**Kick-off: folding six-rotor drone for inspection and supply flights**

Our customer flies inspection, mapping and supply jobs with its own crews and repairs its aircraft itself. It needs a folding six-rotor drone that one person can unload from a van. We plan 100 a year.

**Flight**
- Payload is 20 kg, on the customer's load frames: four M8 bolts on 304 x 194 mm.
- Ready to fly without payload: 26 kg. It then hovers on 2.4 kW for 0.67 h.
- Each rotor pulls 150 N at peak, for gusts and climbs.
- Power comes from the customer's packs: 44.4 V, 20 Ah, 5.5 kg, 100 x 280 x 94 mm, with a handle at one end. They are changed without tools.
- A stabilised zoom camera looks straight down, 25 degrees above the horizon and 120 degrees to either side.

**Size**
- It works from a pad 3 m square and stands no higher than 800 mm.
- Folded, it stands within 950 x 950 mm.

**Handling and repair**
- One person folds it without tools. An arm that has been released must not drop on a hand.
- A damaged rotor unit or blade is exchanged in the field with hand tools, without opening the body.

**Environment**
- Outdoors, -20 to +50 °C, in spray and dust.
- Landings of 3 g with full payload.

**Cost and shop**
- Build cost is at most 14,000 euros without packs. Moulds and forms for the whole aircraft may cost 25,000 euros together.
- We are a small machining and sheet-metal shop with a moulding room. We can't lay up or cut carbon sheet, and the moulding room runs glass-filled plastics but no carbon-filled ones.

## Design

**How large the rotors can be**

Aircraft and payload come to 46 kg, or 75 N a rotor in hover, so 150 N at peak doubles that. Without payload each rotor lifts 42.5 N. By momentum theory, T^1.5 / √(2ρA), six 847 mm propellers need 1.43 kW, so 2.4 kW allows 60% overall efficiency. With 700 mm propellers the ideal is 1.73 kW and we would need 72%, which I don't trust.

The pad would allow about 980 mm propellers with rotors 1,010 mm from the centre. Those arms no longer fold under an aircraft that may stand 800 mm high. I settle on 880 mm from centre to rotor, which leaves 33 mm between neighbouring tips and a sweep of 2.61 m.

Two packs hold 2 x 44.4 x 20 = 1,776 Wh. Nine tenths of that is the 0.67 h at 2.4 kW.

**Which way the arms fold**

Folded upward, an arm would stand over a metre high. Swung sideways, the 526 mm from hinge to rotor reaches past the next hinge, 354 mm away, and six arms in one plane foul each other. So they fold down. Going to 100 degrees instead of 90 tucks the propellers in, from about 900 to 845 mm overall. The pods end about 35 mm above the ground.

**A joint that bypasses its hinge**

At the joint's face the peak moment is 150 N x 534 mm = 80 N m. With an over-centre latch the hinge pin would carry it: 80 N m over 40 mm is 2 kN, and the pin's clearance would become slack in the arm. Instead a fluted sleeve, M52 x 2, draws two flat faces together. To keep them from gaping it must pull with well over 80 N m / 25 mm = 3.2 kN, at which the arm would already tip about their rim; how much it needs, and whether hand tightening gives that, has to be worked out. Five turns by hand free it, and a spring leaf in a flute keeps it from unscrewing. The pin has 0.15 mm of play so that the faces can seat. Both halves are turned and milled from 7075 and hard anodised, as is the 6061 sleeve.

A released arm must stay where it is. Disc springs in two stacks end to end, each of four nested at 660 N, press the hinge tongue between two friction linings: 2 x 2,640 N x 0.35 x 6.2 mm = 11 N m. I estimate the level arm's weight at 8.6 N m.

**Carrying the arms into the body**

The arms are bought 40 x 38 mm carbon tube. At the outer root collar the moment is 150 N x 656 mm = 98 N m, or 84 MPa in the tube. The two collars of each milled root clamp stand 74 mm apart, so the inner one takes 1.3 kN. A single plate would take this in bending; two plates 50 mm apart take it as shear through the clamp's web. Carbon laminate would be lighter, but we can't cut it. The plates are 2 mm 7075, laser-cut.

**Rotor units that come off whole**

A gearbox would let the motor be smaller, but would give the customer six more wearing parts. I choose a direct-drive outrunner with 3.5 N m rated and 6 N m peak. The propeller should need about 2.8 N m in loaded hover and 5.3 N m at 150 N. The lower 6901 bearing takes the thrust; the upper one floats on a wave washer.

The speed controller lies under the motor on a thermal pad in a milled, sealed cup. Placed in the body, it would send three phase leads down each arm. Here one jacketed cable with a supply pair and a bus lead is enough. It lies coiled with 115 mm of slack. After two clamp screws and a key screw, the pod draws off 95 mm and unplugs in the open.

**Blades we can mould**

At 1,200 blades a year, 600 of each hand, moulds pay, and they take most of the tooling money. Glass-filled nylon is less stiff than carbon-filled, so the blade keeps about 5.2 mm of thickness to half its radius. At 4,200 rpm an 83 g blade with its centre near 180 mm pulls 0.083 x 0.18 x 440² = 2.9 kN. It turns on a steel bush spigoted into both hub plates, so no screw thread is in shear. The moulded eye carries about 18 MPa before any notch; its life when hot and damp is still to be calculated. Blades can be changed singly.

**Packs, payload and legs**

The packs slide in from the tail on printed rails, between bent 5052 walls. A tailboard with two thumb screws closes the bay. The battery plugs hang outside it, so they go in last and come out first.

The 1.5 mm 7075 floor hangs from the lower plate on six ties. Each M8 payload hole lies 16 mm from a corner tie, so at 3 g the sheet carries 147 N on a short lever.

On a 3 g landing at 50 kg each leg takes 370 N, 139 mm outboard of its fitting: 51 N m. The 25 mm carbon strut sees about 107 MPa at the fitting's mouth. Blocks between the plates share the moment between them.

**Camera**

The head hangs on four rubber balls ahead of the bay. If about 0.25 kg sits 5 mm off an axis, that asks 0.012 N m of motors rated at 0.05. Each axis has a hard stop that protects its leads. The brackets and shells are printed nylon: one set per aircraft doesn't pay for moulds.

**Canopy**

An injection mould this size would use up the tooling budget. The canopy is 2 mm ABS, vacuum formed over one tool, which asks for 3 degrees of draft. Foam closes it against the deck and round the arms.

**Assembly and service**

Clamps, posts and leg fittings go on the lower plate first, then the power board. Arms and pods are built on the bench and slid in, followed by the bay, upper plate, landing gear, electronics, canopy and gimbal. Propellers come after the motors' direction has been checked.

**Check against the brief**

- Payload: the bolt pattern is met, lifting 20 kg is to be tested. At an estimated 50 kg, six rotors at 150 N give 1.8 times the weight.
- Mass, 26 kg: missed. I estimate 29.9 kg; aluminium plates and thicker blades are part of the price. Unloading by one person is to be tested; with the packs out it weighs 18.9 kg. A weight budget must take out 3.9 kg and whatever the changes named below add, first from the pods, which count six times. Where a fifth of the 18.9 kg can be saved is still open.
- Hover, 2.4 kW and 0.67 h: missed. At 29.9 kg and 63% overall efficiency I expect about 2.8 kW and 0.57 h. Getting down to 26 kg should cure it: 1.43 / 0.63 = 2.3 kW, or 0.70 h. That holds only if the efficiency is at least 60%, which has to be measured.
- 150 N a rotor: motor torque suffices by estimate; thrust is to be tested.
- Packs: met, changed without tools.
- Camera: angles met, with 90 degrees down, 30 up and 150 to each side. Beyond about 125 degrees the battery bay blocks a level view, and at 120 its corner already shows in a wide one. Turned 40 degrees and tilted 25 up, the camera looks straight through a front propeller. The customer has to say whether both views serve; if not, the head needs another place. The steadiness of the picture is to be tested.
- Pad and height: met, at 2.61 m and 708 mm.
- Folded: met, at about 845 x 780 mm.
- Folding without tools: met, provided that the sleeves can be tightened enough by hand. Holding a released arm: missed. New linings should hold it, which is to be tested, but 0.1 mm of wear costs about a fifth of the brake, which leaves almost no margin. It can be reset from outside. Each hinge needs a spring pawl that holds the released arm up, and that a thumb can free only while the other hand carries the arm; its room has to be worked out.
- Field repair: met for pods, after three screws and a plug, and for blades, after the six screws of the upper hub plate.
- Temperature, spray and dust: to be tested, above all the controllers at +50 °C. The power board needs a coating, since spray can reach it through the 4 mm gap round the lower plate.
- 3 g landing: to be tested. By my sums the battery door's foot comes closest to its yield; its margin must be established first, as must that of the legs in a landing on one skid, which doubles their load.
- Build cost and tooling: not costed; both need quotes, against 14,000 and 25,000 euros, before moulds are ordered. The formed canopy, laser-cut plates, bought tubes and printed brackets serve it, and only the blades need injection moulds.

Other weak spots: hot, damp blades may flutter from about 4,700 rpm, only 12% above peak speed. The blade must be stiffened until it is free of flutter up to 1.2 x 4,200 = 5,040 rpm, at some cost in weight; a spin test of hot, damp blades has to show it. How much thicker it must be, and how much of the shank's coring must go, has to be worked out. Nothing senses whether a sleeve is locked, so this stays on the pilot's checklist. Each sleeve needs a switch that keeps the motors from arming until it is fully home. Its setting, its leads to the flight controller and its place have to be worked out: on the aerials' arm the bracket leaves only 3 mm beside the sleeve. Wear of the sleeve's thread and faces under vibration is to be tested.

The model that follows has none of these changes yet. Pawls, switches and blades hold up its release for flight, the weight budget its release for series.

design.py (build123d, millimetres) builds the pieces and their assembly, and ends with product, the parts list, where each made piece names the folder of its shop programs. Part 1 of 4:

FILE: design.py
"""Folding industrial hexacopter, 1760 mm wheelbase. The nose points to -y; arm 1 lies along +x, the others follow every 60 degrees."""
import functools
import math

from build123d import *


# ---- layout
ARMS, ROTOR_R, ARM_Z = 6, 880, 625
ARM_ANGLES = [360 / ARMS * k for k in range(ARMS)]
PROP_ANGLES = [84.5, 89.5, 84.5, 84.5, 84.5, 89.5]
CLEAR = {2: 2.4, 2.5: 2.9, 3: 3.4, 4: 4.5, 5: 5.5}  # clearance holes, by thread
PITCH = {2.5: 0.45, 3: 0.5, 4: 0.7, 5: 0.8}
SINK = {3: 6.72, 4: 8.96}  # countersinks for ISO 10642
CLAMP_PLAY = 0.1  # a ground tube of the largest size still enters its open clamp

# ---- centre frame
STAR = [(206, 42), (243, 34)]  # root and tip of one lobe of the body's outline
PLATE_T, PLATE_GAP, PLATE_INSET = 2, 50, 6
BELLY_Z, DECK_Z = ARM_Z - PLATE_GAP / 2 - PLATE_T, ARM_Z + PLATE_GAP / 2 + PLATE_T
CLAMP_R, CLAMP_W, CLAMP_T, CLAMP_BOLT, CLAMP_TAP = (150, 224), 46, 12, 16, 7.5  # root clamps
CLAMP_LUG, CLAMP_LUG_H, CLAMP_PINCH, CLAMP_SLIT, CLAMP_WEB = 32, 10, -27, 3, 2.5
CLAMP_PITCH = CLAMP_R[1] - CLAMP_R[0]
BAFFLE_W, BAFFLE_T, BAFFLE_SLIT, BAFFLE_SLIT_Y = 58, 8, (1.5, 11), 24.5  # foam behind each arch, with a slit for the aerials' leads
POST_XY, POST_H = (98, 97), 35
DECK_WINDOW, DECK_WINDOW_Y = (110, 36), 52
GROMMET_Y, GROMMET_HOLE, GROMMET_BORE = -166, 12, 8
BOARD_R, BOARD_T, BOARD_POST, BOARD_POST_H = 72, 2, (56, 24), 10  # distribution board
OUTLET_R, OUTLET_PITCH, INLET_Y, INLET_PLUS_X, INLET_MINUS_X, INLET_HOLE = 60, 7.2, 30, 4, 24, 4.5  # its connectors
AUX_X, AUX_Y, AUX_PITCH = (0, -20), -28, 5  # a fused outlet each for the regulator and the backup supply
SOCKET_XY, SOCKET_BODY, SOCKET_SCREW, SOCKET_PITCH, SOCKET_KEY = (24, 172), (24, 12), 19, 12, 3  # battery sockets under the tail, where a hand reaches their plugs with the bay shut
CONTROLLER, CONTROLLER_PAD_T = (74, 48, 18), 3
MODULES = {"Radio": ((0, 108), (68, 50, 22)), "Bus hub": ((-98, 0), (56, 38, 14)), "Regulator": ((98, 0), (56, 38, 16)), "Backup supply": ((-64, 100), (32, 20, 12))}  # place and size
PORTS = {"Flight controller": 4, "Radio": 5, "Bus hub": 6, "Regulator": 3, "Backup supply": 1}  # sockets in each long side
MODULE_EAR, RECEIVER_Y, RECEIVER_D, RECEIVER_H = 5, -122, 54, 15

# ---- canopy and nose
CANOPY_H, CANOPY_WALL, CANOPY_ROUND, CANOPY_RIM = 110, 2, 3, 0.5
CANOPY_DRAFT = 3  # the walls lean in to leave the tool
RIDGE_X, RIDGE_Y, SHOULDER_ANGLE, NOSE_ANGLE = 55, 184, 11.3, 49
CHANNEL_X, CHANNEL_Y, CHANNEL_LEAN = 86, 108, 30
CHANNEL_Z = DECK_Z + POST_H + CANOPY_WALL - BELLY_Z
ARCH_R = 26
GASKET_W, GASKET_T, GASKET_INSET = 5.5, 4, 3.5  # it steadies the canopy and stops spray; the deck breathes from below
NOSE_W, NOSE_H, NOSE_DEPTH, NOSE_Z, NOSE_WALL, NOSE_CREST = 112, 36, 37, 648, 4, 52
NOSE_FACE_T, NOSE_FACE_SUNK, NOSE_LAMP_X, NOSE_LAMP_D, NOSE_LENS_D, NOSE_SEAM = 1.5, 2, 37, 16, 14, (1, 1.5)
NOSE_SCREW, NOSE_CABLE_D = (20, 10), 6

# ---- arms; x runs outward from the joint's mating face
TUBE_D, TUBE_WALL, KEY_PLAY, KEY_RUN = 40, 1, 0.05, 1  # screw tips clock the tubes in slots of this play and run
MATE_R, STUB_START, LOOM_D, TUBE_SEAT = 346, 135, 10, TUBE_D + CLAMP_PLAY
SOCKET_R, GLUED_R, FLANGE_R = 22.5, TUBE_D / 2 + 0.1, 24.75
WAY_D, WAY_Z, WAY_LIP = 20, 8, 3  # the cable's way through the joint, with a round lip in each face; an XT60 passes it
INNER_END, INNER_FLOOR, OUTER_FLOOR, FLANGE_L, OUTER_END = -61, -6, 24, 28, 109
THREAD_D, THREAD_PITCH, THREAD_L = 52, 2, 10  # M52 x 2
PIN_Z, PIN_D, PIN_HEAD_D, PIN_HEAD_END, PIN_TAP, PIN_BUSH_D, PIN_BUSH_L = -15, 6, 12, 13, 6.5, 8, 10  # hinge
KNUCKLE_R, KNUCKLE_RELIEF, KNUCKLE_LEAD, PIN_PLAY = 8, 0.3, 6, 0.15  # tongue and cheeks run clear, and the pin's play lets the mating faces seat
TONGUE_Y, SLOT_END, SLOT_ROUND, SLOT_SPARE, RAMP_END, RAMP_ROUND = (-3, 6), 19.5, 3, 0.5, 20, 6
FRICTION_T, PRESSURE_T = 1, 1.5  # 2.6 kN of the disc springs on a lining at each side of the tongue brake the fold with 11 N m; the arm's weight makes 8.6
DISC_D, DISC_BORE, DISC_T, DISC_CONE, DISCS = 12.5, 6.2, 0.7, 0.08, 4  # DIN 2093 A, pressed from a cone of 0.3; two nested packs, rim to rim, give 0.45 of travel
DISC_SEAT_D, DISC_SEAT, DISC_PACK, BRAKE_TAKE_UP = 12.7, -6.8, DISCS * DISC_T + DISC_CONE, 0.8  # the screw's head stands off the pin's end, so that the screw sets the brake
PIN_X, PIN_SHOULDER, PIN_SCREW_Y = KNUCKLE_R + KNUCKLE_RELIEF, TONGUE_Y[1] + FRICTION_T + PRESSURE_T, DISC_SEAT - 2 * DISC_PACK
SLOT_Y, SLOT_ROOF = (TONGUE_Y[0] - FRICTION_T, PIN_SHOULDER + SLOT_SPARE), PIN_Z + KNUCKLE_R + KNUCKLE_RELIEF
PIN_TIP, TONGUE_L = PIN_SCREW_Y + BRAKE_TAKE_UP, PIN_X + KNUCKLE_R
SLEEVE_R, SLEEVE_MOUTH, SLEEVE_END, SLEEVE_CONE, FLUTES, FLUTE_R, FLUTE_DEPTH = 29, -13, 43, 11, 18, 5, 1.3
BLOCK_L, BLOCK_W, BLOCK_Z, BLOCK_SCREW = 24, 12, -29, 6
BLOCK_SCREW_L = 10  # the outer block's screws key the tube and end flush with its bore, where the cable slides
BLOCK_X = (INNER_END + BLOCK_L / 2, OUTER_END - BLOCK_L / 2)
CATCH_T, CATCH_W, CATCH_TIP_W, CATCH_KNEE, CATCH_ANGLE, CATCH_BEND_R, CATCH_ROOT, CATCH_LIFT = 0.8, 12, 3, 34, 20, 3.2, 9, 4
FOLD = 100  # degrees, until the ramps under the cheeks lie flat on the mating face
SLEEVE_TURNS, SLEEVE_TRAVEL = 360 * THREAD_L / THREAD_PITCH, OUTER_END - BLOCK_L - SLEEVE_END  # a union nut: unscrewed, it slides out to the block and folds with the arm
INNER_OUTSIDE = [(SOCKET_R - 0.5, INNER_END), (SOCKET_R, INNER_END + 0.5), (SOCKET_R, -THREAD_L), (FLANGE_R, -THREAD_L), (THREAD_D / 2, 1.25 - THREAD_L),
                 (THREAD_D / 2, -1.25), (FLANGE_R, 0), (FLANGE_R, TONGUE_L)]
INNER_SOCKET = [(GLUED_R, INNER_FLOOR), (GLUED_R, INNER_END + 0.5), (GLUED_R + 0.5, INNER_END)]
OUTER_FLANGE = [(FLANGE_R - 0.5, 0), (FLANGE_R, 0.5)]
OUTER_OUTSIDE = [(FLANGE_R, FLANGE_L), (SOCKET_R, FLANGE_L), (SOCKET_R, OUTER_END - 0.5), (SOCKET_R - 0.5, OUTER_END)]
OUTER_SOCKET = [(GLUED_R + 0.5, OUTER_END), (GLUED_R, OUTER_END - 0.5), (GLUED_R, OUTER_FLOOR)]
SLEEVE_OUTSIDE = [(SLEEVE_R - 0.5, SLEEVE_MOUTH), (SLEEVE_R, SLEEVE_MOUTH + 0.5), (SLEEVE_R, SLEEVE_END - SLEEVE_CONE), (SLEEVE_R - 3.5, SLEEVE_END)]
SLEEVE_RELIEF_R, SLEEVE_RELIEF_L, SLEEVE_BORE_R, SLEEVE_LIP_R, SLEEVE_LIP_L, SLEEVE_TAIL_R = THREAD_D / 2 + 0.25, 4, 24.9, SOCKET_R + 0.2, 4, 24

# ---- pods; the origin lies where the rotor's axis meets the arm's
POD_R, POD_H, POD_FLOOR, POD_ROOM_R, POD_SEAT_R, POD_LEDGE, POD_BEVEL = 44.5, 13, -10, 41.5, 42.5, 7, 2
NECK_END, NECK_W, NECK_BLEND, NECK_COVE, NECK_FLOOR, NECK_WAY_D = -112, 46, 20, 10, -57, 10
EAR_R, EAR_Y, EAR_SEAT, SLIT_W, SLIT_END, KEY_X = 6.5, 25, 9, 2, -70, -66
EAR_X = NECK_END + EAR_R
WINDOW, WINDOW_X, INSIDE_R, COLLAR_R, COLLAR_L, SEAT_LEAD = (15, 28), (-92, -73), 3.5, 24, 6, 0.6
BASE_BOLT_R, BASE_BOSS_R, BASE_SCREW_SEAT, HEAD_SEAT_D = 37, 5, -8, 7.5
ESC_R, ESC_T, ESC_PAD_T, ESC_NOTCH_R, ESC_SCREWS, ESC_HOLE = 40.5, 1.6, 0.5, 8, [(0, 35), (0, -35), (37.2, 0)], 2.7  # the third screw presses the switches' side onto the pad
DOWEL_AT, DOWEL_D, DOWEL_L, DOWEL_PLAY, DOWEL_BOSS_R = (BASE_BOLT_R, 105), 3, 16, 0.1, 3.5  # it clocks the motor before the pilot and the phase plug enter
BREATHER_D, BREATHER_AT, MEMBRANE_D = 2.5, (37, 160), 8  # the sealed cup breathes through a membrane
ESC_INLET, ESC_WIRE_HOLE, ESC_SIGNAL = (-28, 3.3), 2.8, (-20.5, 0)  # the holes for its supply wires, and its bus socket
JOINT_POCKET_D, JOINT_POCKET_H = 7, 1.5  # room in the cup's floor under each soldered pin and wire
PHASE_AT, PHASE_PITCH, PHASE_BODY, PHASE_SOCKET_H, PHASE_ENTRY = (23.5, -2), 12, (8, 32), 12, 5  # the motor plugs into its controller as it is lowered
PHASE_WALL, PHASE_PLAY, PHASE_PIN_D, PHASE_HOLE, PHASE_FOOT, PHASE_HEAD_H = 1, 0.5, 3, 3.2, 1.5, 4.5  # the plug has this play each way, and the socket's contacts float with it
COUPLER_D, COUPLER_L, COUPLER_ENTRY, COUPLER_TAIL, ARM_PLUG_L = 18, 12, 8, 12, 26  # the arm's cable plugs into the pod, inside the tube
STEM_D, STEM_SEAT = 12, 11  # a stem holds the socket at the neck's mouth, so that fingers reach the plug's release sleeve
STEM_L = NECK_FLOOR + STEM_SEAT - NECK_END - COUPLER_L
BASE_TOP, BASE_WEB, BASE_RECESS_R, TOWER_R, TOWER_TOP = POD_H, 10.5, 33, 18, 48
SEAL_BORE, SEAL_CORD, SEAL_GROOVE_D, SEAL_GROOVE_W, SEAL_Z = 82, 1.5, 82.7, 2, 10  # O-ring between base and cup
BEARING_BORE, BEARING_D, BEARING_W, PRELOAD_H = 12, 24, 6, 1.4  # 6901-2RS; the upper one floats on a wave washer of this height
BEARING_SEAT_R, BEARING_SLIP_R = (BEARING_D - 0.01) / 2, (BEARING_D + 0.02) / 2  # M7 and G7
STATOR_R, STATOR_Z, STATOR_H, SLOTS, POLES, AIR_GAP, COIL_END = 40, 26, 20, 24, 28, 0.4, 5  # 8120 outrunner
YOKE_Z, YOKE_TOP, YOKE_WALL = 14, 53.5, 1.5
BACK_IRON, SKIRT_WALL, SKIRT_RAMP = 2.5, 1, 3  # the yoke is thickest behind the magnets, whose flux it carries; a ramp leads them in from its thin skirt
MAGNET_W, MAGNET_WEB, MAGNET_GLUE = 7.5, 0.5, 0.03
CAP_WEB, CAP_TOP, CAP_SPIGOT, CAP_ROOM_R, CAP_PRESS = 57, 61, 6, 40.5, 0.09  # the spigot stays tight in the yoke at -20 C
VENTS, VENT_R, VENT_D, VENT_H, VENT_Z = 16, 46.5, 14, 3.5, YOKE_TOP - 0.5
PILOT_D, SHAFT_FLANGE_R, SHAFT_FLANGE_T, SHAFT_TAP, THRUST_T = 10, 14, 5, 10, 2
PROP_PCD = 20  # propeller face: four M3 on a 20 mm circle
BASE_OUTSIDE = [(POD_SEAT_R - 0.55, POD_LEDGE), (POD_SEAT_R - 0.05, POD_LEDGE + 0.5), (POD_SEAT_R - 0.05, BASE_TOP), (TOWER_R + 2, BASE_TOP), (TOWER_R + 2, STATOR_Z),
                (TOWER_R - 0.03, STATOR_Z), (TOWER_R - 0.03, STATOR_Z + STATOR_H), (TOWER_R - 2, TOWER_TOP)]
BASE_TOP_SEAT = [(BEARING_D / 2 + 0.4, TOWER_TOP), (BEARING_SLIP_R, TOWER_TOP - 0.4), (BEARING_SLIP_R, TOWER_TOP - BEARING_W - PRELOAD_H),
                 (BEARING_D / 2 - 2, TOWER_TOP - BEARING_W - PRELOAD_H)]
BASE_LOW_SEAT = [(BEARING_D / 2 - 2, BASE_WEB + BEARING_W), (BEARING_SEAT_R, BASE_WEB + BEARING_W), (BEARING_SEAT_R, BASE_WEB + 0.4), (BEARING_D / 2 + 0.4, BASE_WEB),
                 (BASE_RECESS_R, BASE_WEB), (BASE_RECESS_R, POD_LEDGE)]
SHAFT_JOURNAL = [(BEARING_BORE / 2 - 0.5, BASE_WEB + 0.8), (BEARING_BORE / 2, BASE_WEB + 1.3), (BEARING_BORE / 2, TOWER_TOP), (7.5, TOWER_TOP), (7.5, CAP_WEB - SHAFT_FLANGE_T),
                 (SHAFT_FLANGE_R, CAP_WEB - SHAFT_FLANGE_T)]
SHAFT_HEAD = [(SHAFT_FLANGE_R, CAP_WEB), (PILOT_D / 2 + 0.01, CAP_WEB), (PILOT_D / 2 + 0.01, CAP_TOP + 2.5), (PILOT_D / 2 - 0.5, CAP_TOP + 3)]
YOKE_L, MAGNET_SEAT_R, MAGNET_SEAT_Z = YOKE_TOP - YOKE_Z, POD_R - BACK_IRON, STATOR_Z - YOKE_Z
YOKE_SEATS = [(POD_R - YOKE_WALL, YOKE_L), (POD_R - YOKE_WALL, YOKE_L - CAP_SPIGOT - 0.5), (MAGNET_SEAT_R, MAGNET_SEAT_Z + STATOR_H)]
YOKE_SKIRT = [(MAGNET_SEAT_R, MAGNET_SEAT_Z), (POD_R - SKIRT_WALL, MAGNET_SEAT_Z - SKIRT_RAMP), (POD_R - SKIRT_WALL, 0)]
CAP_SPIGOT_R = POD_R - YOKE_WALL + CAP_PRESS / 2
CAP_UNDER = [(CAP_SPIGOT_R - 0.5, YOKE_TOP - CAP_SPIGOT), (CAP_SPIGOT_R, YOKE_TOP - CAP_SPIGOT + 1), (CAP_SPIGOT_R, YOKE_TOP), (POD_R, YOKE_TOP)]
CAP_CROWN = [(POD_R, CAP_WEB + 1), (POD_R - 1.5, CAP_WEB + 2.2), (15, CAP_TOP)]

# ---- propellers; x runs along the blades
PIVOT_R, HUB_END_R, HUB_WAIST, HUB_BLEND, HUB_T, HUB_GAP, HUB_ROUND, SPACER_L = 39, 15, 24, 20, 4, 12, 1.5, 40
BUSH_D, BUSH_PLAY, BUSH_SPIGOT_D, BUSH_SPIGOT_L, BUSH_FIT = 8, 0.1, 6, 1.4, 0.02  # the bush stands in both plates, so its screws bear no shear
WASHER_T, SHIM_T, PIVOT_SPRING_H = 0.5, 0.3, 1.2  # a wave washer presses the blade against its upper washer
EYE_R, EYE_T, EYE_WEB, EYE_CORE = 14, HUB_GAP - WASHER_T - SHIM_T - PIVOT_SPRING_H, 4, (8, 11)
EYE_Z = HUB_GAP / 2 - WASHER_T - EYE_T / 2
SHANK_CORES, SHANK_CORE_END, SHANK_CORE_W, SHANK_CORE_Z = (-6, -1.2, 3.6, 8.4), 48, 1.4, -0.2  # the shank is cored from below
BLADE_LAND, BLADE_FOLD = 0.9, (-107.3, 109.3)  # a blade folds until it meets the hub's spacer
AEROFOIL = [(0, 0, 0), (0.02, 1.4, 0.3), (0.28, 1.4, 2), (0.7, 0.45, 1.3), (1, 0, 0)]  # control points: share of the chord, of the thickness and of the camber
# radius from the rotor's axis, leading and trailing edge across and in height, thickness, camber; the shank rises at the angle to which the blade cones in flight
BLADE_ROWS = [(45, 12, -12, 0, 0, 8.6, 0), (58, 14, -15, 0.6, -0.2, 7.6, 0), (72, 15, -20, 2.3, -1.2, 6.4, 0.4), (88, 16, -29, 4.3, -2.7, 5.6, 1), (105, 16, -41, 5.7, -5.1, 5.3, 1.6),
              (122, 16, -51, 6.3, -7.5, 5.2, 2.2), (139, 16, -55, 6.6, -9, 5.2, 2.5), (158, 15.8, -52, 6.8, -7.5, 5.2, 2.4), (180, 15.6, -44, 6.9, -5, 5.2, 2.1), (207, 15.4, -35, 7, -2.5, 5.2, 1.8),
              (240, 15, -28, 7.1, -0.6, 5.1, 1.5), (278, 14.6, -23, 7.4, 1, 4.8, 1.3), (316, 14.3, -19.5, 7.7, 2.2, 4.3, 1.1), (350, 14, -17.5, 8, 3.2, 3.6, 1), (378, 13.8, -16.5, 8.4, 4, 2.9, 0.9),
              (398, 13.6, -16, 8.6, 4.4, 2.4, 0.8), (410, 12, -16, 8, 3.4, 2.1, 0.6), (417, 3, -16, 4.5, 1, 1.8, 0.3), (423, -9, -16, -1, -2, 1.5, 0)]

# ---- landing gear; z runs along the strut, x outward
SKID_X, SKID_D, SKID_Y, PAD_D, PAD_L = 304, 20, (-283, 245), 36, 155
SKID_BORE, PAD_BORE = SKID_D + 0.15, SKID_D - 1
STRUT_Y, STRUT_D, STRUT_LEAN, FITTING_R, FITTING_FLOOR = 75, 25, 13.5, 14.5, 15
LEG_X = SKID_X - (BELLY_Z - PAD_D / 2) * math.tan(math.radians(STRUT_LEAN))
STRUT_L = (BELLY_Z - PAD_D / 2) / math.cos(math.radians(STRUT_LEAN)) - 2 * FITTING_FLOOR
LEG_SOCKET_L, TEE_L, LEG_FOOT, STRUT_SEAT = 55, 46, 31, STRUT_D + CLAMP_PLAY
LUG_X, LUG_W, LUG_H, LUG_SCREW, LUG_SEAT, LUG_BLEND = 23, 12, 9, 18.5, 4, 5.5
LUG_SLIT, LUG_SAW, LUG_SAW_AT = 1.6, 63, (41, 8)  # the slit ends in the arc of its saw, whose centre lies this far out and below the mouth
LEG_POSTS, LEG_SCREWS, LEG_TAP = [(-24, 0), (8, 0)], [(-8, -9), (-8, 9)], 7.5  # on the plate, from the strut's axis
LEG_BLOCK, LEG_BLOCK_HOLE, LEG_BLOCK_PITCH = (41, 10), 18, 23  # between the plates, over each socket
LEG_BLOCK_X, LEG_POST_PITCH = (LEG_POSTS[0][0] + LEG_POSTS[1][0]) / 2, LEG_POSTS[1][0] - LEG_POSTS[0][0]

# ---- battery bay
BAY_Z, BAY_X, BAY_Y, BAY_FRONT_X, BAY_LEDGE_X, BAY_LEDGE_Y = 432, 112, 145, 141, 171, 114
BAY_T, PANEL_T, FLOOR_T, BAY_TOP_X, BAY_FLANGE_Y = 1.5, 1, 1.5, 133, 135
BAY_RIVET_X, BAY_RIVET_Y, BAY_SCREW_X, BAY_SCREW_Y, RIVET_HOLE, CLINCH_HOLE = 130, (-104, 0, 104), 125, (-115, -40, 40, 115), 4.2, 5.4
PANEL_RIVET_X, PANEL_RIVET_Z, PANEL_SLOT, PANEL_SLOT_Z = 134, (473, 505, 521, 553), (114, 4), (476, 500, 524, 548)
DOOR_SCREW_Z, DOOR_TOP, DOOR_LIP, DOOR_LIP_X = PANEL_RIVET_Z[1], 516, 14, 120  # the packs' leads pass over the door's lip
DOOR_TAB, DOOR_TAB_X, DOOR_SILL = (24, 4), (30, 86), 5  # the door's tabs stand in slots of the floor, and take the packs' push
PANEL_FOOT, PANEL_FOOT_X, FOOT_RIVET_X, FOOT_RIVET_Y = 16, 108, (36, 80), -136  # the front wall's foot is riveted to the floor
SIDE_SLOT, SIDE_SLOT_AT = (72, 5), (78, 494)
PAYLOAD_XY, PAYLOAD_D = (152, 97), 8.5  # payload face: four M8 on 304 x 194
TIE_D, TIE_TAP, TIE_CORNER, TIE_MIDDLE_Y = 8, 10, (147, 112), 90  # the floor hangs from the lower plate on ties
PACK, PACK_HANDLE, PACK_LEAD_DROP = (100, 280, 94), (70, 16, 28), 6
PACK_PLAY, PACK_ROOM, SIDE_PAD_Y = 0.3, 3, 104  # foam on the side wall keeps a pack at its inner rail; the outer rail leaves it this room
RAIL_W, RAIL_T, RAIL_END, RAIL_LIP, RAIL_RAMP, RAIL_PEG_D, RAIL_PEG_Y = 14, 5.5, 127, (1.5, 11.5), 15, 4, 108  # the packs slide in on rails, clear of the rivets' heads
KEEPER_T, KEEPER_BAR, KEEPER_BAR_Y, KEEPER_RIB, KEEPER_POST_D, KEEPER_ROOM = 3, (124, 26), -18, 10, 12, 6  # and under two keepers, with room to swell
KEEPER_PAD, KEEPER_PAD_X, KEEPER_PAD_RAMP = (20, 26, 8), 50, (6, 4)  # foam under the keepers and on the side walls, squeezed by a quarter
BUMPER, BUMPER_T, BUMPER_Z = (196, 12), 7, 444  # squeezed to 5, low down, where the floor holds both walls
FLOOR_WINDOW, FLOOR_WINDOW_PITCH = 66, 85
PACK_X, PACK_Z = BAY_X - KEEPER_ROOM - PACK[0] / 2, BAY_Z + RAIL_T
RAIL_X, RAIL_GAUGE = PACK_X + PACK_ROOM / 2, PACK[0] + PACK_ROOM
KEEPER_Z = PACK_Z + PACK[2] + KEEPER_ROOM

# ---- gimbal
SHELF_Z, SHELF_T, SHELF_X, SHELF_FRONT, SHELF_GAP_X, SHELF_GAP_Y, SHELF_RAIL, SHELF_RAIL_Y = 551.5, 1.5, 56, -282, 36, -174, 12, -262
SHELF_POST_X, SHELF_POST_Y, SHELF_BACK, SHELF_PLAY = 44, (-130, -85), -77, 1  # its arms pass through the front wall and hang from the lower plate on four posts
DAMPER_X, DAMPER_Y, DAMPER_H, DAMPER_HOLE = 44, (-271, -184), 18, 8
GIMBAL_PLATE_Z, GIMBAL_BOX = SHELF_Z - DAMPER_H - PLATE_T, (32, 52, 13)
YAW_Y, ROLL_Y, PITCH_Y, CAMERA_Z = -242, -192, -262, 434
MOTOR_D, MOTOR_H, MOTOR_SCREW, MOTOR_WAY_D, MOTOR_GRIP = 28, 16, 8.5, 6, 3
YAW_RANGE, ROLL_RANGE, PITCH_RANGE = (-155, 155), (-45, 45), (-95, 35)  # from stop to stop; the controller keeps 5 degrees off each
STOP_R, STOP_RING_T, YAW_LUG, ROLL_LUG, STOP_LUG_H = (15.5, 18.5), 2, 12.5, 10, 7  # the stops' fingers and lugs, with their half angles
STOP_PIN_D, STOP_PIN_R, STOP_GROOVE = 3, 9.5, (3.4, 3)  # the pitch stop
YAW_Z = GIMBAL_PLATE_Z - GIMBAL_BOX[2] - STOP_RING_T
YAW_HUB_H, ROLL_HUB_T, YAW_ARM_W, YOKE_X, YOKE_T, YOKE_H = 13, 11, 20, 38, 8, 22
CAMERA_BLOCK, CAMERA_FRONT, CAMERA_GLASS_D, SHELL_SCREW = 28, -30, 35, (4, 19)
CAMERA_RINGS, COVER_RING_R = (-24, -19), 12.5  # grooves round the barrel, and round the cover on each end of the yoke
PIVOT_BORE, PIVOT_D, PIVOT_W, GLUE_PLAY = 4, 9, 4, 0.03  # 684-ZZ
PIVOT_PIN_D, PIVOT_PIN_L = PIVOT_BORE - 0.02, 14  # f8: the pin slides into the bearing by hand and is held by retaining compound
LEAD_POCKET, LEAD_PAD_R, GIMBAL_WAY, GIMBAL_WAY_Y = (11.5, 5), 4.8, (10, 6), YAW_Y + 35  # ways for the leads

# ---- aerials, on arm 2
AERIAL_ARM, AERIAL_CLAMP_R, AERIAL_CLAMP_L, AERIAL_AT, AERIAL_EYE_H, MAST_D, MAST_H, WHIP_L = 1, 320, 20, (390, 44, -20), 30, 26, 93, 140
SMA_D, SMA_PITCH, SMA_L, SMA_FLATS, SMA_NUT_H, SMA_BODY_L, SMA_WALL = 6.35, 25.4 / 36, 9.5, 8, 2, 6, 2.5  # SMA bulkhead jack, 1/4-36

UP, DOWN = (Align.CENTER, Align.CENTER, Align.MIN), (Align.CENTER, Align.CENTER, Align.MAX)
ALONG_X = Plane(origin=(0, 0, 0), x_dir=(0, 1, 0), z_dir=(0, 0, -1))  # a half section (radius, x) of what is turned about x
ALONG_Y = Plane.XY  # likewise (radius, y)
CUT = Mode.SUBTRACT


def polar(r, angle):
    return r * math.cos(math.radians(angle)), r * math.sin(math.radians(angle))


def corners(x, y):
    return [(x, y), (-x, y), (-x, -y), (x, -y)]


def on_circle(r):
    return [polar(r, 45 + 90 * i) for i in range(4)]


def outline(points, plane=Plane.XY):
    with BuildSketch(plane) as sketch:
        Polygon(*points, align=None)
    return sketch.sketch


def near(sketch, *points):
    """The corners of a sketch that lie nearest to the points."""
    return [sketch.vertices().sort_by_distance((*p, 0))[0] for p in points]


def star(inset=0, corner=0):
    """The body's six-lobed outline."""
    lobe = [(x, -y) for x, y in STAR] + STAR[::-1]
    with BuildSketch() as sketch:
        Polygon(*[Vector(p).rotate(Axis.Z, a) for a in ARM_ANGLES for p in lobe], align=None)
        if inset:
            offset(amount=-inset, kind=Kind.INTERSECTION)
        if corner:
            fillet(sketch.vertices(), corner)
    return sketch.sketch


def on_arms(*points):
    return [tuple(Vector(p).rotate(Axis.Z, a))[:2] for a in ARM_ANGLES for p in points]


CLAMP_HOLES = on_arms(*[(r, s * CLAMP_BOLT) for r in CLAMP_R for s in (1, -1)])
KEY_HOLES, PINCH_HOLES = on_arms((CLAMP_R[0], 0)), on_arms(*[(r, CLAMP_PINCH) for r in CLAMP_R])
LEGS = [(sx, sy * STRUT_Y) for sx in (1, -1) for sy in (-1, 1)]
LEG_POST_HOLES = [(sx * (LEG_X + u), y + v) for sx, y in LEGS for u, v in LEG_POSTS]
LEG_SCREW_HOLES = [(sx * (LEG_X + u), y + v) for sx, y in LEGS for u, v in LEG_SCREWS]
BAY_HOLES = [(s * BAY_SCREW_X, y) for s in (1, -1) for y in BAY_SCREW_Y]
SOCKETS = [(s * SOCKET_XY[0], SOCKET_XY[1]) for s in (1, -1)]
SOCKET_HOLES = [(x + s * SOCKET_SCREW, y) for x, y in SOCKETS for s in (1, -1)]
MODULE_TURN = {"Radio": 0, "Bus hub": 90, "Regulator": 90, "Backup supply": 90}
MODULE_TAPS = [tuple(Vector(at) + Vector(s * (size[0] / 2 + MODULE_EAR), 0).rotate(Axis.Z, MODULE_TURN[n]))[:2] for n, (at, size) in MODULES.items() for s in (1, -1)]
TIES = [*corners(*TIE_CORNER), (0, TIE_MIDDLE_Y), (0, -TIE_MIDDLE_Y)]
DAMPERS = [(s * DAMPER_X, y) for s in (1, -1) for y in DAMPER_Y]
SHELF_POSTS = [(s * SHELF_POST_X, y) for s in (1, -1) for y in SHELF_POST_Y]


# ======== centre frame
def make_lower_plate():
    with BuildPart() as plate:
        extrude(star(PLATE_INSET, 5), PLATE_T)
        with BuildSketch():
            with Locations(*CLAMP_HOLES, *KEY_HOLES, *LEG_POST_HOLES, *LEG_SCREW_HOLES, *BAY_HOLES, *TIES, *SHELF_POSTS, *corners(*POST_XY)):
                Circle(CLEAR[4] / 2)
            with Locations(*SOCKET_HOLES, *corners(*BOARD_POST)):
                Circle(CLEAR[3] / 2)
            with Locations(*SOCKETS):
                RectangleRounded(SOCKET_BODY[0] + 0.6, SOCKET_BODY[1] + 0.6, 2)
            with Locations((0, GROMMET_Y)):
                Circle(GROMMET_HOLE / 2)
        extrude(amount=PLATE_T, mode=CUT)
    return plate.part


def make_upper_plate():
    with BuildPart() as plate:
        extrude(star(PLATE_INSET, 5), PLATE_T)
        with BuildSketch():
            with Locations(*CLAMP_HOLES, *PINCH_HOLES, *LEG_POST_HOLES, *corners(*POST_XY)):
                Circle(CLEAR[4] / 2)
            with Locations(*MODULE_TAPS):
                Circle(2 / 2)
            with Locations((0, DECK_WINDOW_Y), (0, -DECK_WINDOW_Y)):
                RectangleRounded(*DECK_WINDOW, 12)
            with PolarLocations(sum(CLAMP_R) / 2, ARMS):  # for lightness
                RectangleRounded(48, 34, 12)
            with GridLocations(0, 2 * 172, 1, 2):
                RectangleRounded(64, 34, 12)
        extrude(amount=PLATE_T, mode=CUT)
    return plate.part


def make_root_clamp():
    """Two slit collars and the web between them, which carries the arm's bending into the plates as shear"""
    length = CLAMP_PITCH + CLAMP_T
    with BuildPart() as clamp:
        with BuildSketch(Plane.YZ):
            Rectangle(CLAMP_W, PLATE_GAP)
            Rectangle(CLAMP_LUG, 2 * CLAMP_LUG_H, align=(Align.MAX, Align.CENTER))
            Circle(TUBE_SEAT / 2, mode=CUT)
            Rectangle(CLAMP_LUG, CLAMP_SLIT, align=(Align.MAX, Align.CENTER), mode=CUT)
        extrude(amount=length / 2, both=True)
        with Locations((0, CLAMP_W / 2 - CLAMP_WEB)):
            Box(CLAMP_PITCH - CLAMP_T, 2 * CLAMP_LUG, PLATE_GAP, align=(Align.CENTER, Align.MAX, Align.CENTER), mode=CUT)
        with Locations(Pos(Z=PLATE_GAP / 2), Pos(Z=-PLATE_GAP / 2) * Rot(180, 0, 0)), GridLocations(CLAMP_PITCH, 2 * CLAMP_BOLT, 2, 2):
            Cylinder(4 / 2, CLAMP_TAP, align=DOWN, mode=CUT)
            Cylinder(3.3 / 2, CLAMP_TAP + 1.5, align=DOWN, mode=CUT)
        with Locations((-CLAMP_PITCH / 2, 0)):
            Cylinder(4 / 2, PLATE_GAP / 2, align=DOWN, mode=CUT)  # for the screw whose tip keys the stub, where the stub is not bent
        with Locations((0, CLAMP_PINCH)), GridLocations(CLAMP_PITCH, 0, 2, 1):
            Cylinder(4 / 2, CLAMP_LUG_H, align=DOWN, mode=CUT)
            Cylinder(CLEAR[4] / 2, CLAMP_LUG_H, align=UP, mode=CUT)
    return clamp.part


def make_arch_baffle():
    """Stuck on a root clamp's outer face, it closes the canopy's arch round the stub against spray and dust"""
    with BuildPart() as baffle:
        with BuildSketch():
            Rectangle(BAFFLE_W, PLATE_GAP)
            Circle(TUBE_D / 2, mode=CUT)
            with Locations((BAFFLE_SLIT_Y, -PLATE_GAP / 2)):
                Rectangle(*BAFFLE_SLIT, align=(Align.CENTER, Align.MIN), mode=CUT)
        extrude(amount=BAFFLE_T)
    return baffle.part


def distribution_plan():
    with BuildSketch() as plan:
        RegularPolygon(BOARD_R, ARMS, major_radius=False, rotation=30)
        fillet(plan.vertices(), 8)
        with Locations(*corners(*BOARD_POST)):
            Circle(3.2 / 2, mode=CUT)
    return plan.sketch


def make_distribution_board():
    with BuildPart() as board:
        extrude(distribution_plan(), BOARD_T)
        with BuildSketch(), Locations((0, INLET_Y)):  # the battery's leads are soldered in
            SlotCenterToCenter(2 * INLET_PLUS_X, INLET_HOLE)
            with GridLocations(2 * INLET_MINUS_X, 0, 2, 1):
                Circle(INLET_HOLE / 2)
        extrude(amount=BOARD_T, mode=CUT)
    return board.part


def make_controller_pad():
    with BuildPart() as pad:
        with BuildSketch():
            RectangleRounded(CONTROLLER[0] - 6, CONTROLLER[1] - 6, 4)
        extrude(amount=CONTROLLER_PAD_T)
    return pad.part


# ======== canopy and nose
@functools.cache
def canopy_body(wall=0, below=0):
    """The canopy as a solid from its rim up, or with wall, the room inside it."""
    lean, shoulder, nose, channel = (math.radians(a) for a in (CANOPY_DRAFT, SHOULDER_ANGLE, NOSE_ANGLE, CHANNEL_LEAN))
    top, reach, rise = CANOPY_H - wall, 260, 25
    with BuildPart() as body:
        foot = wall / math.cos(lean) - below * math.tan(lean)
        extrude(Pos(Z=-below) * star(foot), CANOPY_H + below + 5, taper=CANOPY_DRAFT)
        for plane, ridge, slope in ((Plane.XZ, RIDGE_X, shoulder), (Plane.YZ, RIDGE_Y, nose)):
            edge = ridge - wall * math.tan(slope / 2)
            eave = top - (reach - edge) * math.tan(slope)
            roof = [(-reach, -20), (reach, -20), (reach, eave), (edge, top), (-edge, top), (-reach, eave)]
            extrude(outline(roof, plane), reach, both=True, mode=Mode.INTERSECT)
        for side in (1, -1):
            grown = wall * math.tan(math.pi / 4 - channel / 2)
            rims = [(CHANNEL_Z - wall, grown), (CHANNEL_Z - wall + rise, grown + rise * math.tan(channel))]
            loft([outline([(side * x, y) for x, y in ((CHANNEL_X - g, -CHANNEL_Y - g), (180, -CHANNEL_Y - g), (180, CHANNEL_Y + g), (CHANNEL_X - g, CHANNEL_Y + g))],
                          Plane.XY.offset(z)) for z, g in rims], ruled=True, mode=CUT)
        fillet([e for e in body.edges() if e.center().Z > 1], CANOPY_ROUND - 0.75 * wall)
    return body.part


NOSE_Y = -Vector(STAR[0]).rotate(Axis.Z, 60).Y + (NOSE_Z - BELLY_Z) * math.tan(math.radians(CANOPY_DRAFT))
NOSE_ON_CANOPY = Pos(0, NOSE_Y, NOSE_Z - BELLY_Z) * Rot(90 - CANOPY_DRAFT, 0, 0)  # z out of the nose wall, y up
NOSE_HOLES = [(s * NOSE_SCREW[0], NOSE_SCREW[1]) for s in (1, -1)]


def make_canopy():
    with BuildPart() as canopy:
        add(canopy_body())
        add(canopy_body(CANOPY_WALL, 5), mode=CUT)
        split(bisect_by=Plane.XY.offset(CANOPY_RIM))  # the rim clears the leg sockets
        for angle in ARM_ANGLES:
            with BuildSketch(Plane.YZ.rotated((0, 0, angle)).offset(STAR[1][0] - 12)):
                with Locations((0, ARM_Z - BELLY_Z - ARCH_R)):
                    SlotCenterToCenter(2 * ARCH_R, 2 * ARCH_R, rotation=90)
            extrude(amount=20, mode=CUT)
        with Locations(*[(x, y, CHANNEL_Z) for x, y in corners(*POST_XY)]):
            Cylinder(CLEAR[4] / 2, 10, mode=CUT)
        with Locations(NOSE_ON_CANOPY):
            with Locations(*NOSE_HOLES):
                Cylinder(CLEAR[3] / 2, 10, mode=CUT)
            with Locations((0, NOSE_SCREW[1])):
                Cylinder(NOSE_CABLE_D / 2, 10, mode=CUT)
    return canopy.part


def make_canopy_gasket():
    with BuildPart() as gasket:
        extrude(star(GASKET_INSET, 2), GASKET_T)
        extrude(star(GASKET_INSET + GASKET_W, 2), GASKET_T, mode=CUT)
    return gasket.part


def make_nose_housing():
    with BuildPart() as housing:
        with BuildSketch() as face:
            with Locations((0, NOSE_H / 2 - 2)):
                RectangleRounded(NOSE_CREST, 10, 3)
            SlotOverall(NOSE_W, NOSE_H)
        extrude(amount=NOSE_DEPTH)
        chamfer(housing.faces().sort_by(Axis.Z)[-1].edges(), 1)
        with BuildSketch():  # a seam round its root
            Rectangle(2 * NOSE_W, 2 * NOSE_H)
            SlotOverall(NOSE_W - 2 * NOSE_SEAM[0], NOSE_H - 2 * NOSE_SEAM[0], mode=CUT)
        extrude(amount=NOSE_SEAM[1], mode=CUT)
        with BuildSketch(Plane.XY.offset(3)):
            SlotOverall(NOSE_W - 2 * NOSE_WALL - 2, NOSE_H - 2 * NOSE_WALL - 2)
        extrude(amount=NOSE_DEPTH, mode=CUT)
        with BuildSketch(Plane.XY.offset(NOSE_DEPTH - NOSE_FACE_SUNK - NOSE_FACE_T)):
            SlotOverall(NOSE_W - 2 * NOSE_WALL + 1, NOSE_H - 2 * NOSE_WALL + 1)
        extrude(amount=NOSE_DEPTH, mode=CUT)
        with Locations(*NOSE_HOLES):
            Cylinder(4, 11, align=UP)
            Cylinder(2.3 / 2, 9, align=UP, mode=CUT)
        with Locations((0, NOSE_SCREW[1])):
            Cylinder(NOSE_CABLE_D / 2, 4, align=UP, mode=CUT)
    return housing.part


def make_nose_face():
    with BuildPart() as face:
        with BuildSketch():
            SlotOverall(NOSE_W - 2 * NOSE_WALL + 0.4, NOSE_H - 2 * NOSE_WALL + 0.4)
            Circle(NOSE_LENS_D / 2 + 0.15, mode=CUT)
            with GridLocations(2 * NOSE_LAMP_X, 0, 2, 1):
                Circle(NOSE_LAMP_D / 2 + 0.15, mode=CUT)
        extrude(amount=NOSE_FACE_T)
    return face.part


# ======== arms
STUB_L, ARM_TUBE_L = MATE_R + INNER_FLOOR - STUB_START, ROTOR_R + NECK_FLOOR - MATE_R - OUTER_FLOOR
STUB_HOLES = [(CLAMP_R[0] - STUB_START, 4), *[(MATE_R + BLOCK_X[0] + s * BLOCK_SCREW - STUB_START, 3) for s in (-1, 1)]]  # place, and the screw's thread
ARM_TUBE_HOLES = [*[(BLOCK_X[1] + s * BLOCK_SCREW - OUTER_FLOOR, 3) for s in (-1, 1)], (ARM_TUBE_L + KEY_X - NECK_FLOOR, 3)]


def arm_tube(length, holes):
    with BuildPart() as tube:
        with BuildSketch(Plane.YZ):
            Circle(TUBE_D / 2)
            Circle(TUBE_D / 2 - TUBE_WALL, mode=CUT)
        extrude(amount=length)
        with BuildSketch():
            for x, d in holes:
                with Locations((x, 0)):
                    SlotCenterToCenter(KEY_RUN, d + KEY_PLAY)
        extrude(amount=-TUBE_D, mode=CUT)
    return tube.part


def make_arm_stub():
    return arm_tube(STUB_L, STUB_HOLES)


def make_arm_tube():
    return arm_tube(ARM_TUBE_L, ARM_TUBE_HOLES)


def cable_way_mouth(way, length):
    """The cable's way, from its lip in the mating face on into a joint half."""
    r = WAY_D / 2
    with BuildPart() as hole:
        with BuildSketch(ALONG_X):
            with BuildLine():
                Polyline((r, way * WAY_LIP), (r, length), (0, length), (0, 0), (r + WAY_LIP, 0))
                RadiusArc((r + WAY_LIP, 0), (r, way * WAY_LIP), way * WAY_LIP)
            make_face()
        revolve(axis=Axis.X)
    return Pos(Z=WAY_Z) * hole.part


def make_inner_joint():
    with BuildPart() as joint:
        revolve(outline([*INNER_OUTSIDE[:-1], (0, 0), (0, INNER_FLOOR), *INNER_SOCKET], ALONG_X), Axis.X)
        with BuildSketch(Plane.XZ.offset(-TONGUE_Y[1])), Locations((PIN_X, PIN_Z)):
            Circle(KNUCKLE_R)
            Rectangle(PIN_X, 2 * KNUCKLE_R, align=(Align.MAX, Align.CENTER))
            Circle(PIN_BUSH_D / 2, mode=CUT)
        extrude(amount=TONGUE_Y[1] - TONGUE_Y[0])
        add(cable_way_mouth(-1, INNER_FLOOR), mode=CUT)
        with Locations(*[(BLOCK_X[0] + s * BLOCK_SCREW, 0, -SOCKET_R) for s in (1, -1)]):
            Cylinder(3 / 2, 8, mode=CUT)
    return joint.part


def cheek_relief():
    """What the outer half loses under the pin, from the side: the cheeks fall back from the mating face, are round about the pin, and rise again to the ramp that stops the fold."""
    slope, low, pin = FOLD - 90, -FLANGE_R - 2 * RAMP_ROUND, Vector(PIN_X, PIN_Z)
    run = (PIN_X * math.cos(math.radians(KNUCKLE_LEAD)) - KNUCKLE_R) / math.sin(math.radians(KNUCKLE_LEAD))
    knuckle = [pin + Vector(polar(KNUCKLE_R, a)) for a in (180 + KNUCKLE_LEAD, slope - 90 - KNUCKLE_LEAD)]
    start = pin + Vector(polar(PIN_X, slope - 90)) + Vector(polar(run, slope))
    end = start + Vector(polar(RAMP_END - start.X, slope))
    side = end + Vector(polar(RAMP_ROUND, slope - 90)) + Vector(RAMP_ROUND, 0)
    with BuildSketch(Plane.XZ) as relief:
        with BuildLine():
            RadiusArc(*knuckle, -KNUCKLE_R)
            Polyline(knuckle[1], start, end)
            RadiusArc(end, side, RAMP_ROUND)
            Polyline(side, (side.X, low), (-2 * RAMP_ROUND, low), (-2 * RAMP_ROUND, SLOT_ROOF), (0, SLOT_ROOF), (0, PIN_Z + run), knuckle[0])
        make_face()
    return relief.sketch


def make_outer_joint():
    with BuildPart() as joint:
        revolve(outline([(0, 0), *OUTER_FLANGE, *OUTER_OUTSIDE, *OUTER_SOCKET, (0, OUTER_FLOOR)], ALONG_X), Axis.X)
        add(cable_way_mouth(1, OUTER_FLOOR), mode=CUT)
        with BuildSketch(Plane.XY.offset(SLOT_ROOF)), Locations((0, sum(SLOT_Y) / 2)):
            RectangleRounded(2 * SLOT_END, SLOT_Y[1] - SLOT_Y[0], SLOT_ROUND)
        extrude(amount=-FLANGE_R, mode=CUT)
        extrude(cheek_relief(), FLANGE_R, both=True, mode=CUT)
        with Locations(Pos(PIN_X, 0, PIN_Z) * Rot(-90, 0, 0)):
            Cylinder(PIN_HEAD_D / 2, FLANGE_R, align=UP, mode=CUT)
            Cylinder(PIN_D / 2, FLANGE_R, align=DOWN, mode=CUT)
            with Locations((0, 0, DISC_SEAT)):
                Cylinder(DISC_SEAT_D / 2, FLANGE_R, align=DOWN, mode=CUT)  # seat of the disc springs
        with Locations(*[(BLOCK_X[1] + s * BLOCK_SCREW, 0, -SOCKET_R) for s in (1, -1)]):
            Cylinder(3 / 2, 8, mode=CUT)
    return joint.part


PIN_R, PIN_HEAD_R = (PIN_D - PIN_PLAY) / 2, (PIN_HEAD_D - PIN_PLAY) / 2
PIN_OUTSIDE = [(PIN_R - 0.3, PIN_TIP), (PIN_R, PIN_TIP + 0.3), (PIN_R, PIN_SHOULDER), (PIN_HEAD_R - 0.3, PIN_SHOULDER), (PIN_HEAD_R, PIN_SHOULDER + 0.3), (PIN_HEAD_R, PIN_HEAD_END)]

def make_hinge_pin():
    """Its screw draws it through the disc springs, and its head presses the pressure plate"""
    with BuildPart() as pin:
        revolve(outline([(0, PIN_TIP), *PIN_OUTSIDE, (0, PIN_HEAD_END)], Plane.XZ), Axis.Z)
        with Locations((0, 0, PIN_TIP)):
            Cylinder(4 / 2, PIN_TAP, align=UP, mode=CUT)
            Cylinder(3.3 / 2, PIN_TAP + 1.5, align=UP, mode=CUT)
    return pin.part


def make_pressure_plate():
    """Its flat lies under the slot's roof, so that it turns with the arm"""
    with BuildPart() as plate:
        with BuildSketch() as plan:
            Circle(KNUCKLE_R)
            Rectangle(2 * KNUCKLE_R, SLOT_ROOF - PIN_Z - 0.05, align=(Align.CENTER, Align.MAX))
            fillet(plan.vertices().group_by(Axis.Y)[0], 0.5)
            Circle(DISC_BORE / 2, mode=CUT)
        extrude(amount=PRESSURE_T)
    return plate.part


def make_lock_sleeve():
    inside = [(SLEEVE_TAIL_R, SLEEVE_END), (SLEEVE_TAIL_R, FLANGE_L + SLEEVE_LIP_L), (SLEEVE_LIP_R, FLANGE_L + SLEEVE_LIP_L), (SLEEVE_LIP_R, FLANGE_L),
              (SLEEVE_BORE_R, FLANGE_L), (SLEEVE_BORE_R, SLEEVE_RELIEF_L), (SLEEVE_RELIEF_R, SLEEVE_RELIEF_L), (SLEEVE_RELIEF_R, 0), (THREAD_D / 2, 0),
              (THREAD_D / 2, -THREAD_L), (SLEEVE_RELIEF_R, -THREAD_L), (SLEEVE_RELIEF_R, SLEEVE_MOUTH)]
    with BuildPart() as sleeve:
        revolve(outline(SLEEVE_OUTSIDE + inside, ALONG_X), Axis.X)
        with BuildSketch(Plane.YZ.offset(SLEEVE_MOUTH)):
            with PolarLocations(SLEEVE_R - FLUTE_DEPTH + FLUTE_R, FLUTES, start_angle=-90):
                Circle(FLUTE_R)
        extrude(amount=SLEEVE_END - SLEEVE_MOUTH, mode=CUT)
    return sleeve.part


def block_section():
    with BuildSketch(Plane.YZ) as section:
        with Locations((0, BLOCK_Z)):
            Rectangle(BLOCK_W, 10, align=(Align.CENTER, Align.MIN))
        fillet(section.vertices().group_by(Axis.Y)[0], 1.5)
        Circle(SOCKET_R, mode=CUT)
    return section.sketch


def make_socket_block():
    with BuildPart() as block:
        extrude(block_section(), BLOCK_L / 2, both=True)
        with Locations((BLOCK_SCREW, 0, BLOCK_Z), (-BLOCK_SCREW, 0, BLOCK_Z)):
            Cylinder(CLEAR[3] / 2, 10, align=UP, mode=CUT)
    return block.part


CATCH_RAMP, CATCH_LEAD = 5, 5  # the two flanks of the nose, from corner to corner


def catch_plan(length):
    root = BLOCK_L / 2 - 1
    half = [(-root, CATCH_W / 2), (root, CATCH_W / 2), (CATCH_KNEE - 4, CATCH_TIP_W / 2), (length, CATCH_TIP_W / 2)]
    with BuildSketch() as plan:
        Polygon(*[(x, -y) for x, y in half], *half[::-1], align=None)
        fillet(plan.vertices().group_by(Axis.X)[0], 2)
        with GridLocations(2 * BLOCK_SCREW, 0, 2, 1):
            Circle(CLEAR[3] / 2, mode=CUT)
    return plan.sketch


def make_sleeve_catch():
    """A leaf under the inner block, whose nose presses into a flute of the sleeve and holds it with 0.4 N m; it is drawn unbent, 0.4 into the flute"""
    knee = Vector(CATCH_KNEE, -CATCH_T / 2)
    crest = knee + Vector(polar(CATCH_RAMP, CATCH_ANGLE))
    with BuildPart() as catch:
        with BuildSketch(Plane.XZ):
            with BuildLine() as middle:
                FilletPolyline((-BLOCK_L / 2, knee.Y), knee, crest, crest + Vector(polar(CATCH_LEAD, -CATCH_ANGLE)), radius=CATCH_BEND_R + CATCH_T / 2)
            trace(line_width=CATCH_T)
        extrude(amount=CATCH_W, both=True)
        extrude(catch_plan(CATCH_KNEE + 15), 5, both=True, mode=Mode.INTERSECT)
    return catch.part


# ======== pods
def pod_plan():
    with BuildSketch() as plan:
        Circle(POD_R)
        Rectangle(-NECK_END, NECK_W, align=(Align.MAX, Align.CENTER))
        with Locations((NECK_END, 0)):
            Rectangle(EAR_R, 2 * EAR_Y, align=(Align.MIN, Align.CENTER))
        with Locations((EAR_X, EAR_Y), (EAR_X, -EAR_Y)):
            Circle(EAR_R)
        fillet(near(plan, (-POD_R, NECK_W / 2), (-POD_R, -NECK_W / 2)), NECK_BLEND)
        fillet(near(plan, (EAR_X + EAR_R, NECK_W / 2), (EAR_X + EAR_R, -NECK_W / 2)), 6.5)
    return plan.sketch


def bevel_plan():
    """The bevel of the pod's lower edge runs straight out at the ears."""
    with BuildSketch() as plan:
        add(pod_plan())
        with Locations((EAR_X, 0)):
            Rectangle(2 * EAR_R, 2 * (EAR_Y + EAR_R), align=(Align.MAX, Align.CENTER))
    return plan.sketch


def pod_room():
    with BuildSketch() as room:
        Circle(POD_ROOM_R)
        with PolarLocations(BASE_BOLT_R + BASE_BOSS_R, 4, start_angle=45):
            SlotCenterToCenter(2 * BASE_BOSS_R, 2 * BASE_BOSS_R, mode=CUT)
        with PolarLocations(DOWEL_AT[0] + DOWEL_BOSS_R, 1, start_angle=DOWEL_AT[1]):
            SlotCenterToCenter(2 * DOWEL_BOSS_R, 2 * DOWEL_BOSS_R, mode=CUT)
        fillet([v for v in room.vertices() if abs(Vector(v).length - POD_ROOM_R) < 0.01 and abs(v.Y) > 1], INSIDE_R)
    return room.sketch


PHASE_PINS = [(PHASE_AT[0], PHASE_AT[1] + k * PHASE_PITCH) for k in (-1, 0, 1)]
DOWEL_HOLE_H = DOWEL_L - BASE_TOP + POD_LEDGE + 1.5


def joint_pockets():
    with BuildSketch() as pockets:
        with Locations(*PHASE_PINS):
            Circle(JOINT_POCKET_D / 2)
        with Locations((ESC_INLET[0], 0)):
            SlotCenterToCenter(2 * ESC_INLET[1], JOINT_POCKET_D, rotation=90)
    return pockets.sketch


def make_pod_housing():
    with BuildPart() as pod:
        with BuildSketch(Plane.YZ.offset(NECK_END)):
            Circle(SOCKET_R)
        extrude(amount=-NECK_END - POD_R + 5)
        with Locations((NECK_END, 0)):
            Cylinder(COLLAR_R, COLLAR_L, rotation=(0, 90, 0), align=UP)
        with BuildSketch(Plane.XZ):  # the barrel runs out into the cup in a cove, above and below
            with Locations((0, POD_H + NECK_COVE), (0, -POD_H - NECK_COVE)):
                SlotCenterToCenter(2 * POD_R, 2 * NECK_COVE)
            split(bisect_by=Plane.YZ)
        revolve(axis=Axis.Z, mode=CUT)
        with BuildPart() as cup:
            extrude(bevel_plan(), POD_H, both=True)
            chamfer(cup.faces().sort_by(Axis.Z)[0].edges(), POD_BEVEL)
            extrude(pod_plan(), POD_H, both=True, mode=Mode.INTERSECT)
        extrude(Pos(Z=POD_FLOOR) * pod_room(), 2 * POD_H, mode=CUT)
        with Locations((0, 0, POD_LEDGE)):
            Cylinder(POD_SEAT_R, POD_H - POD_LEDGE, align=UP, mode=CUT)
        with Locations((0, 0, POD_H)):
            Cone(POD_SEAT_R, POD_SEAT_R + SEAT_LEAD, SEAT_LEAD, align=DOWN, mode=CUT)
        bore = [(0, NECK_END), (TUBE_SEAT / 2 + 0.5, NECK_END), (TUBE_SEAT / 2, NECK_END + 0.5), (TUBE_SEAT / 2, NECK_FLOOR), (STEM_D / 2 + 0.05, NECK_FLOOR),
                (STEM_D / 2 + 0.05, NECK_FLOOR + STEM_SEAT), (NECK_WAY_D / 2, NECK_FLOOR + STEM_SEAT), (NECK_WAY_D / 2, -30), (0, -30)]
        revolve(outline(bore, ALONG_X), Axis.X, mode=CUT)
        with BuildSketch(Plane.XY.offset(POD_H + 1)):
            with Locations(*[(x, 0) for x in WINDOW_X]):
                RectangleRounded(*WINDOW, INSIDE_R)
        extrude(amount=SOCKET_R, mode=CUT)
        with Locations((SLIT_END, 0)):
            Box(SLIT_END - NECK_END, 4 * EAR_Y, SLIT_W, align=(Align.MAX, Align.CENTER, Align.CENTER), mode=CUT)
        with Locations((EAR_X, EAR_Y), (EAR_X, -EAR_Y)):
            Cylinder(4 / 2, POD_H, align=DOWN, mode=CUT)
            Cylinder(CLEAR[4] / 2, POD_H, align=UP, mode=CUT)
            with Locations((0, 0, EAR_SEAT)):
                Cylinder(HEAD_SEAT_D / 2, POD_H - EAR_SEAT, align=UP, mode=CUT)
        with Locations(*on_circle(BASE_BOLT_R)):
            Cylinder(CLEAR[4] / 2, 2 * POD_H, mode=CUT)
            with Locations((0, 0, BASE_SCREW_SEAT)):
                Cylinder(HEAD_SEAT_D / 2, POD_H, align=DOWN, mode=CUT)
        with Locations((KEY_X, 0, 1 - TUBE_D / 2)):
            Cylinder(3 / 2, 6, align=DOWN, mode=CUT)
        with Locations(*[(x, y, POD_FLOOR) for x, y in ESC_SCREWS]):
            Cylinder(2.5 / 2, 6, align=DOWN, mode=CUT)
        extrude(Pos(Z=POD_FLOOR) * joint_pockets(), -JOINT_POCKET_H, mode=CUT)
        with Locations((*polar(*DOWEL_AT), POD_LEDGE)):
            CounterSinkHole((DOWEL_D + DOWEL_PLAY) / 2, DOWEL_D / 2 + 0.6, DOWEL_HOLE_H, 90)
        with Locations((*polar(*BREATHER_AT), POD_FLOOR)):
            Cylinder(BREATHER_D / 2, 6, align=DOWN, mode=CUT)
    return pod.part


def esc_plan():
    with BuildSketch() as plan:
        Circle(ESC_R)
        with Locations(*on_circle(BASE_BOLT_R + 1)):
            Circle(ESC_NOTCH_R, mode=CUT)
        with Locations(polar(DOWEL_AT[0] + 1, DOWEL_AT[1])):
            Circle(DOWEL_BOSS_R + 2.5, mode=CUT)
        with Locations(*ESC_SCREWS):
            Circle(ESC_HOLE / 2, mode=CUT)
    return plan.sketch


def make_thermal_pad():
    with BuildPart() as pad:
        extrude(esc_plan(), ESC_PAD_T)
        with BuildSketch(), PolarLocations(BREATHER_AT[0] + 2, 1, start_angle=BREATHER_AT[1]):
            SlotCenterToCenter(4, MEMBRANE_D + 2)
        extrude(amount=ESC_PAD_T, mode=CUT)
        extrude(joint_pockets(), ESC_PAD_T, mode=CUT)
    return pad.part


def make_speed_controller():
    with BuildPart() as board:
        extrude(esc_plan(), ESC_T)
        with BuildSketch():
            with Locations(*PHASE_PINS):
                Circle(PHASE_HOLE / 2)
            with Locations((ESC_INLET[0], 0)), GridLocations(0, 2 * ESC_INLET[1], 1, 2):
                Circle(ESC_WIRE_HOLE / 2)
        extrude(amount=ESC_T, mode=CUT)
    return board.part


def phase_section(inset=0):
    with BuildSketch() as section:
        SlotOverall(PHASE_BODY[1] - 2 * inset, PHASE_BODY[0] - 2 * inset, rotation=90)
    return section.sketch


PHASE_NOSE = PHASE_WALL + PHASE_PLAY


def make_socket_stem():
    return ring(STEM_D, NECK_WAY_D, STEM_L)


def make_motor_base():
    with BuildPart() as base:
        revolve(outline(BASE_OUTSIDE + BASE_TOP_SEAT + BASE_LOW_SEAT, Plane.XZ), Axis.Z)
        with Locations(*on_circle(BASE_BOLT_R)):
            Cylinder(4 / 2, BASE_TOP, align=UP, mode=CUT)
        with BuildSketch(Plane.XY.offset(SEAL_Z)):
            Circle(POD_R)
            Circle(SEAL_GROOVE_D / 2, mode=CUT)
        extrude(amount=SEAL_GROOVE_W / 2, both=True, mode=CUT)
        extrude(Pos(PHASE_AT) * phase_section(PHASE_NOSE - 0.1), BASE_TOP, mode=CUT)  # the phase plug is potted in it
        with Locations(polar(*DOWEL_AT)):
            Cylinder((DOWEL_D - 0.02) / 2, BASE_TOP, align=UP, mode=CUT)
    return base.part


def make_motor_shaft():
    with BuildPart() as shaft:
        foot, top = SHAFT_JOURNAL[0][1], SHAFT_HEAD[-1][1]
        revolve(outline([(0, foot), *SHAFT_JOURNAL, *SHAFT_HEAD, (0, top)], Plane.XZ), Axis.Z)
        with Locations((0, 0, foot)):
            Cylinder(5 / 2, SHAFT_TAP, align=UP, mode=CUT)
            Cylinder(4.2 / 2, SHAFT_TAP + 3, align=UP, mode=CUT)
        with Locations(*on_circle(PROP_PCD / 2)):
            Cylinder(3 / 2, CAP_WEB, align=UP, mode=CUT)
    return shaft.part


def ring(outside, bore, height, lead=0):
    with BuildPart() as part:
        Cylinder(outside / 2, height, align=UP)
        Cylinder(bore / 2, height, align=UP, mode=CUT)
        if lead:
            chamfer(part.edges().filter_by(GeomType.CIRCLE).sort_by(SortBy.RADIUS)[:2], lead)
    return part.part


SPACER_D, SPACER_BORE, SPACER_H = 15, BEARING_BORE + 0.2, TOWER_TOP - BASE_WEB - 2 * BEARING_W


def make_bearing_spacer():
    return ring(SPACER_D, SPACER_BORE, SPACER_H)


def make_rotor_yoke():
    with BuildPart() as yoke:
        revolve(outline([(POD_R, 0), (POD_R, YOKE_L), *YOKE_SEATS, *YOKE_SKIRT], Plane.XZ), Axis.Z)
    return yoke.part


def make_rotor_cap():
    under = [(PILOT_D / 2, CAP_TOP), (PILOT_D / 2, CAP_WEB + 0.5), (PILOT_D / 2 + 0.5, CAP_WEB), (CAP_ROOM_R, CAP_WEB), (CAP_ROOM_R, YOKE_TOP - CAP_SPIGOT)]
    with BuildPart() as cap:
        revolve(outline(CAP_UNDER + CAP_CROWN + under, Plane.XZ), Axis.Z)
        with Locations((0, 0, VENT_Z)), PolarLocations(VENT_R, VENTS):
            Cylinder(VENT_D / 2, VENT_H, align=UP, mode=CUT)  # the lands between the vents fan the air out
        with Locations(*on_circle(PROP_PCD / 2)):
            Cylinder(CLEAR[3] / 2, CAP_TOP, align=UP, mode=CUT)
    return cap.part
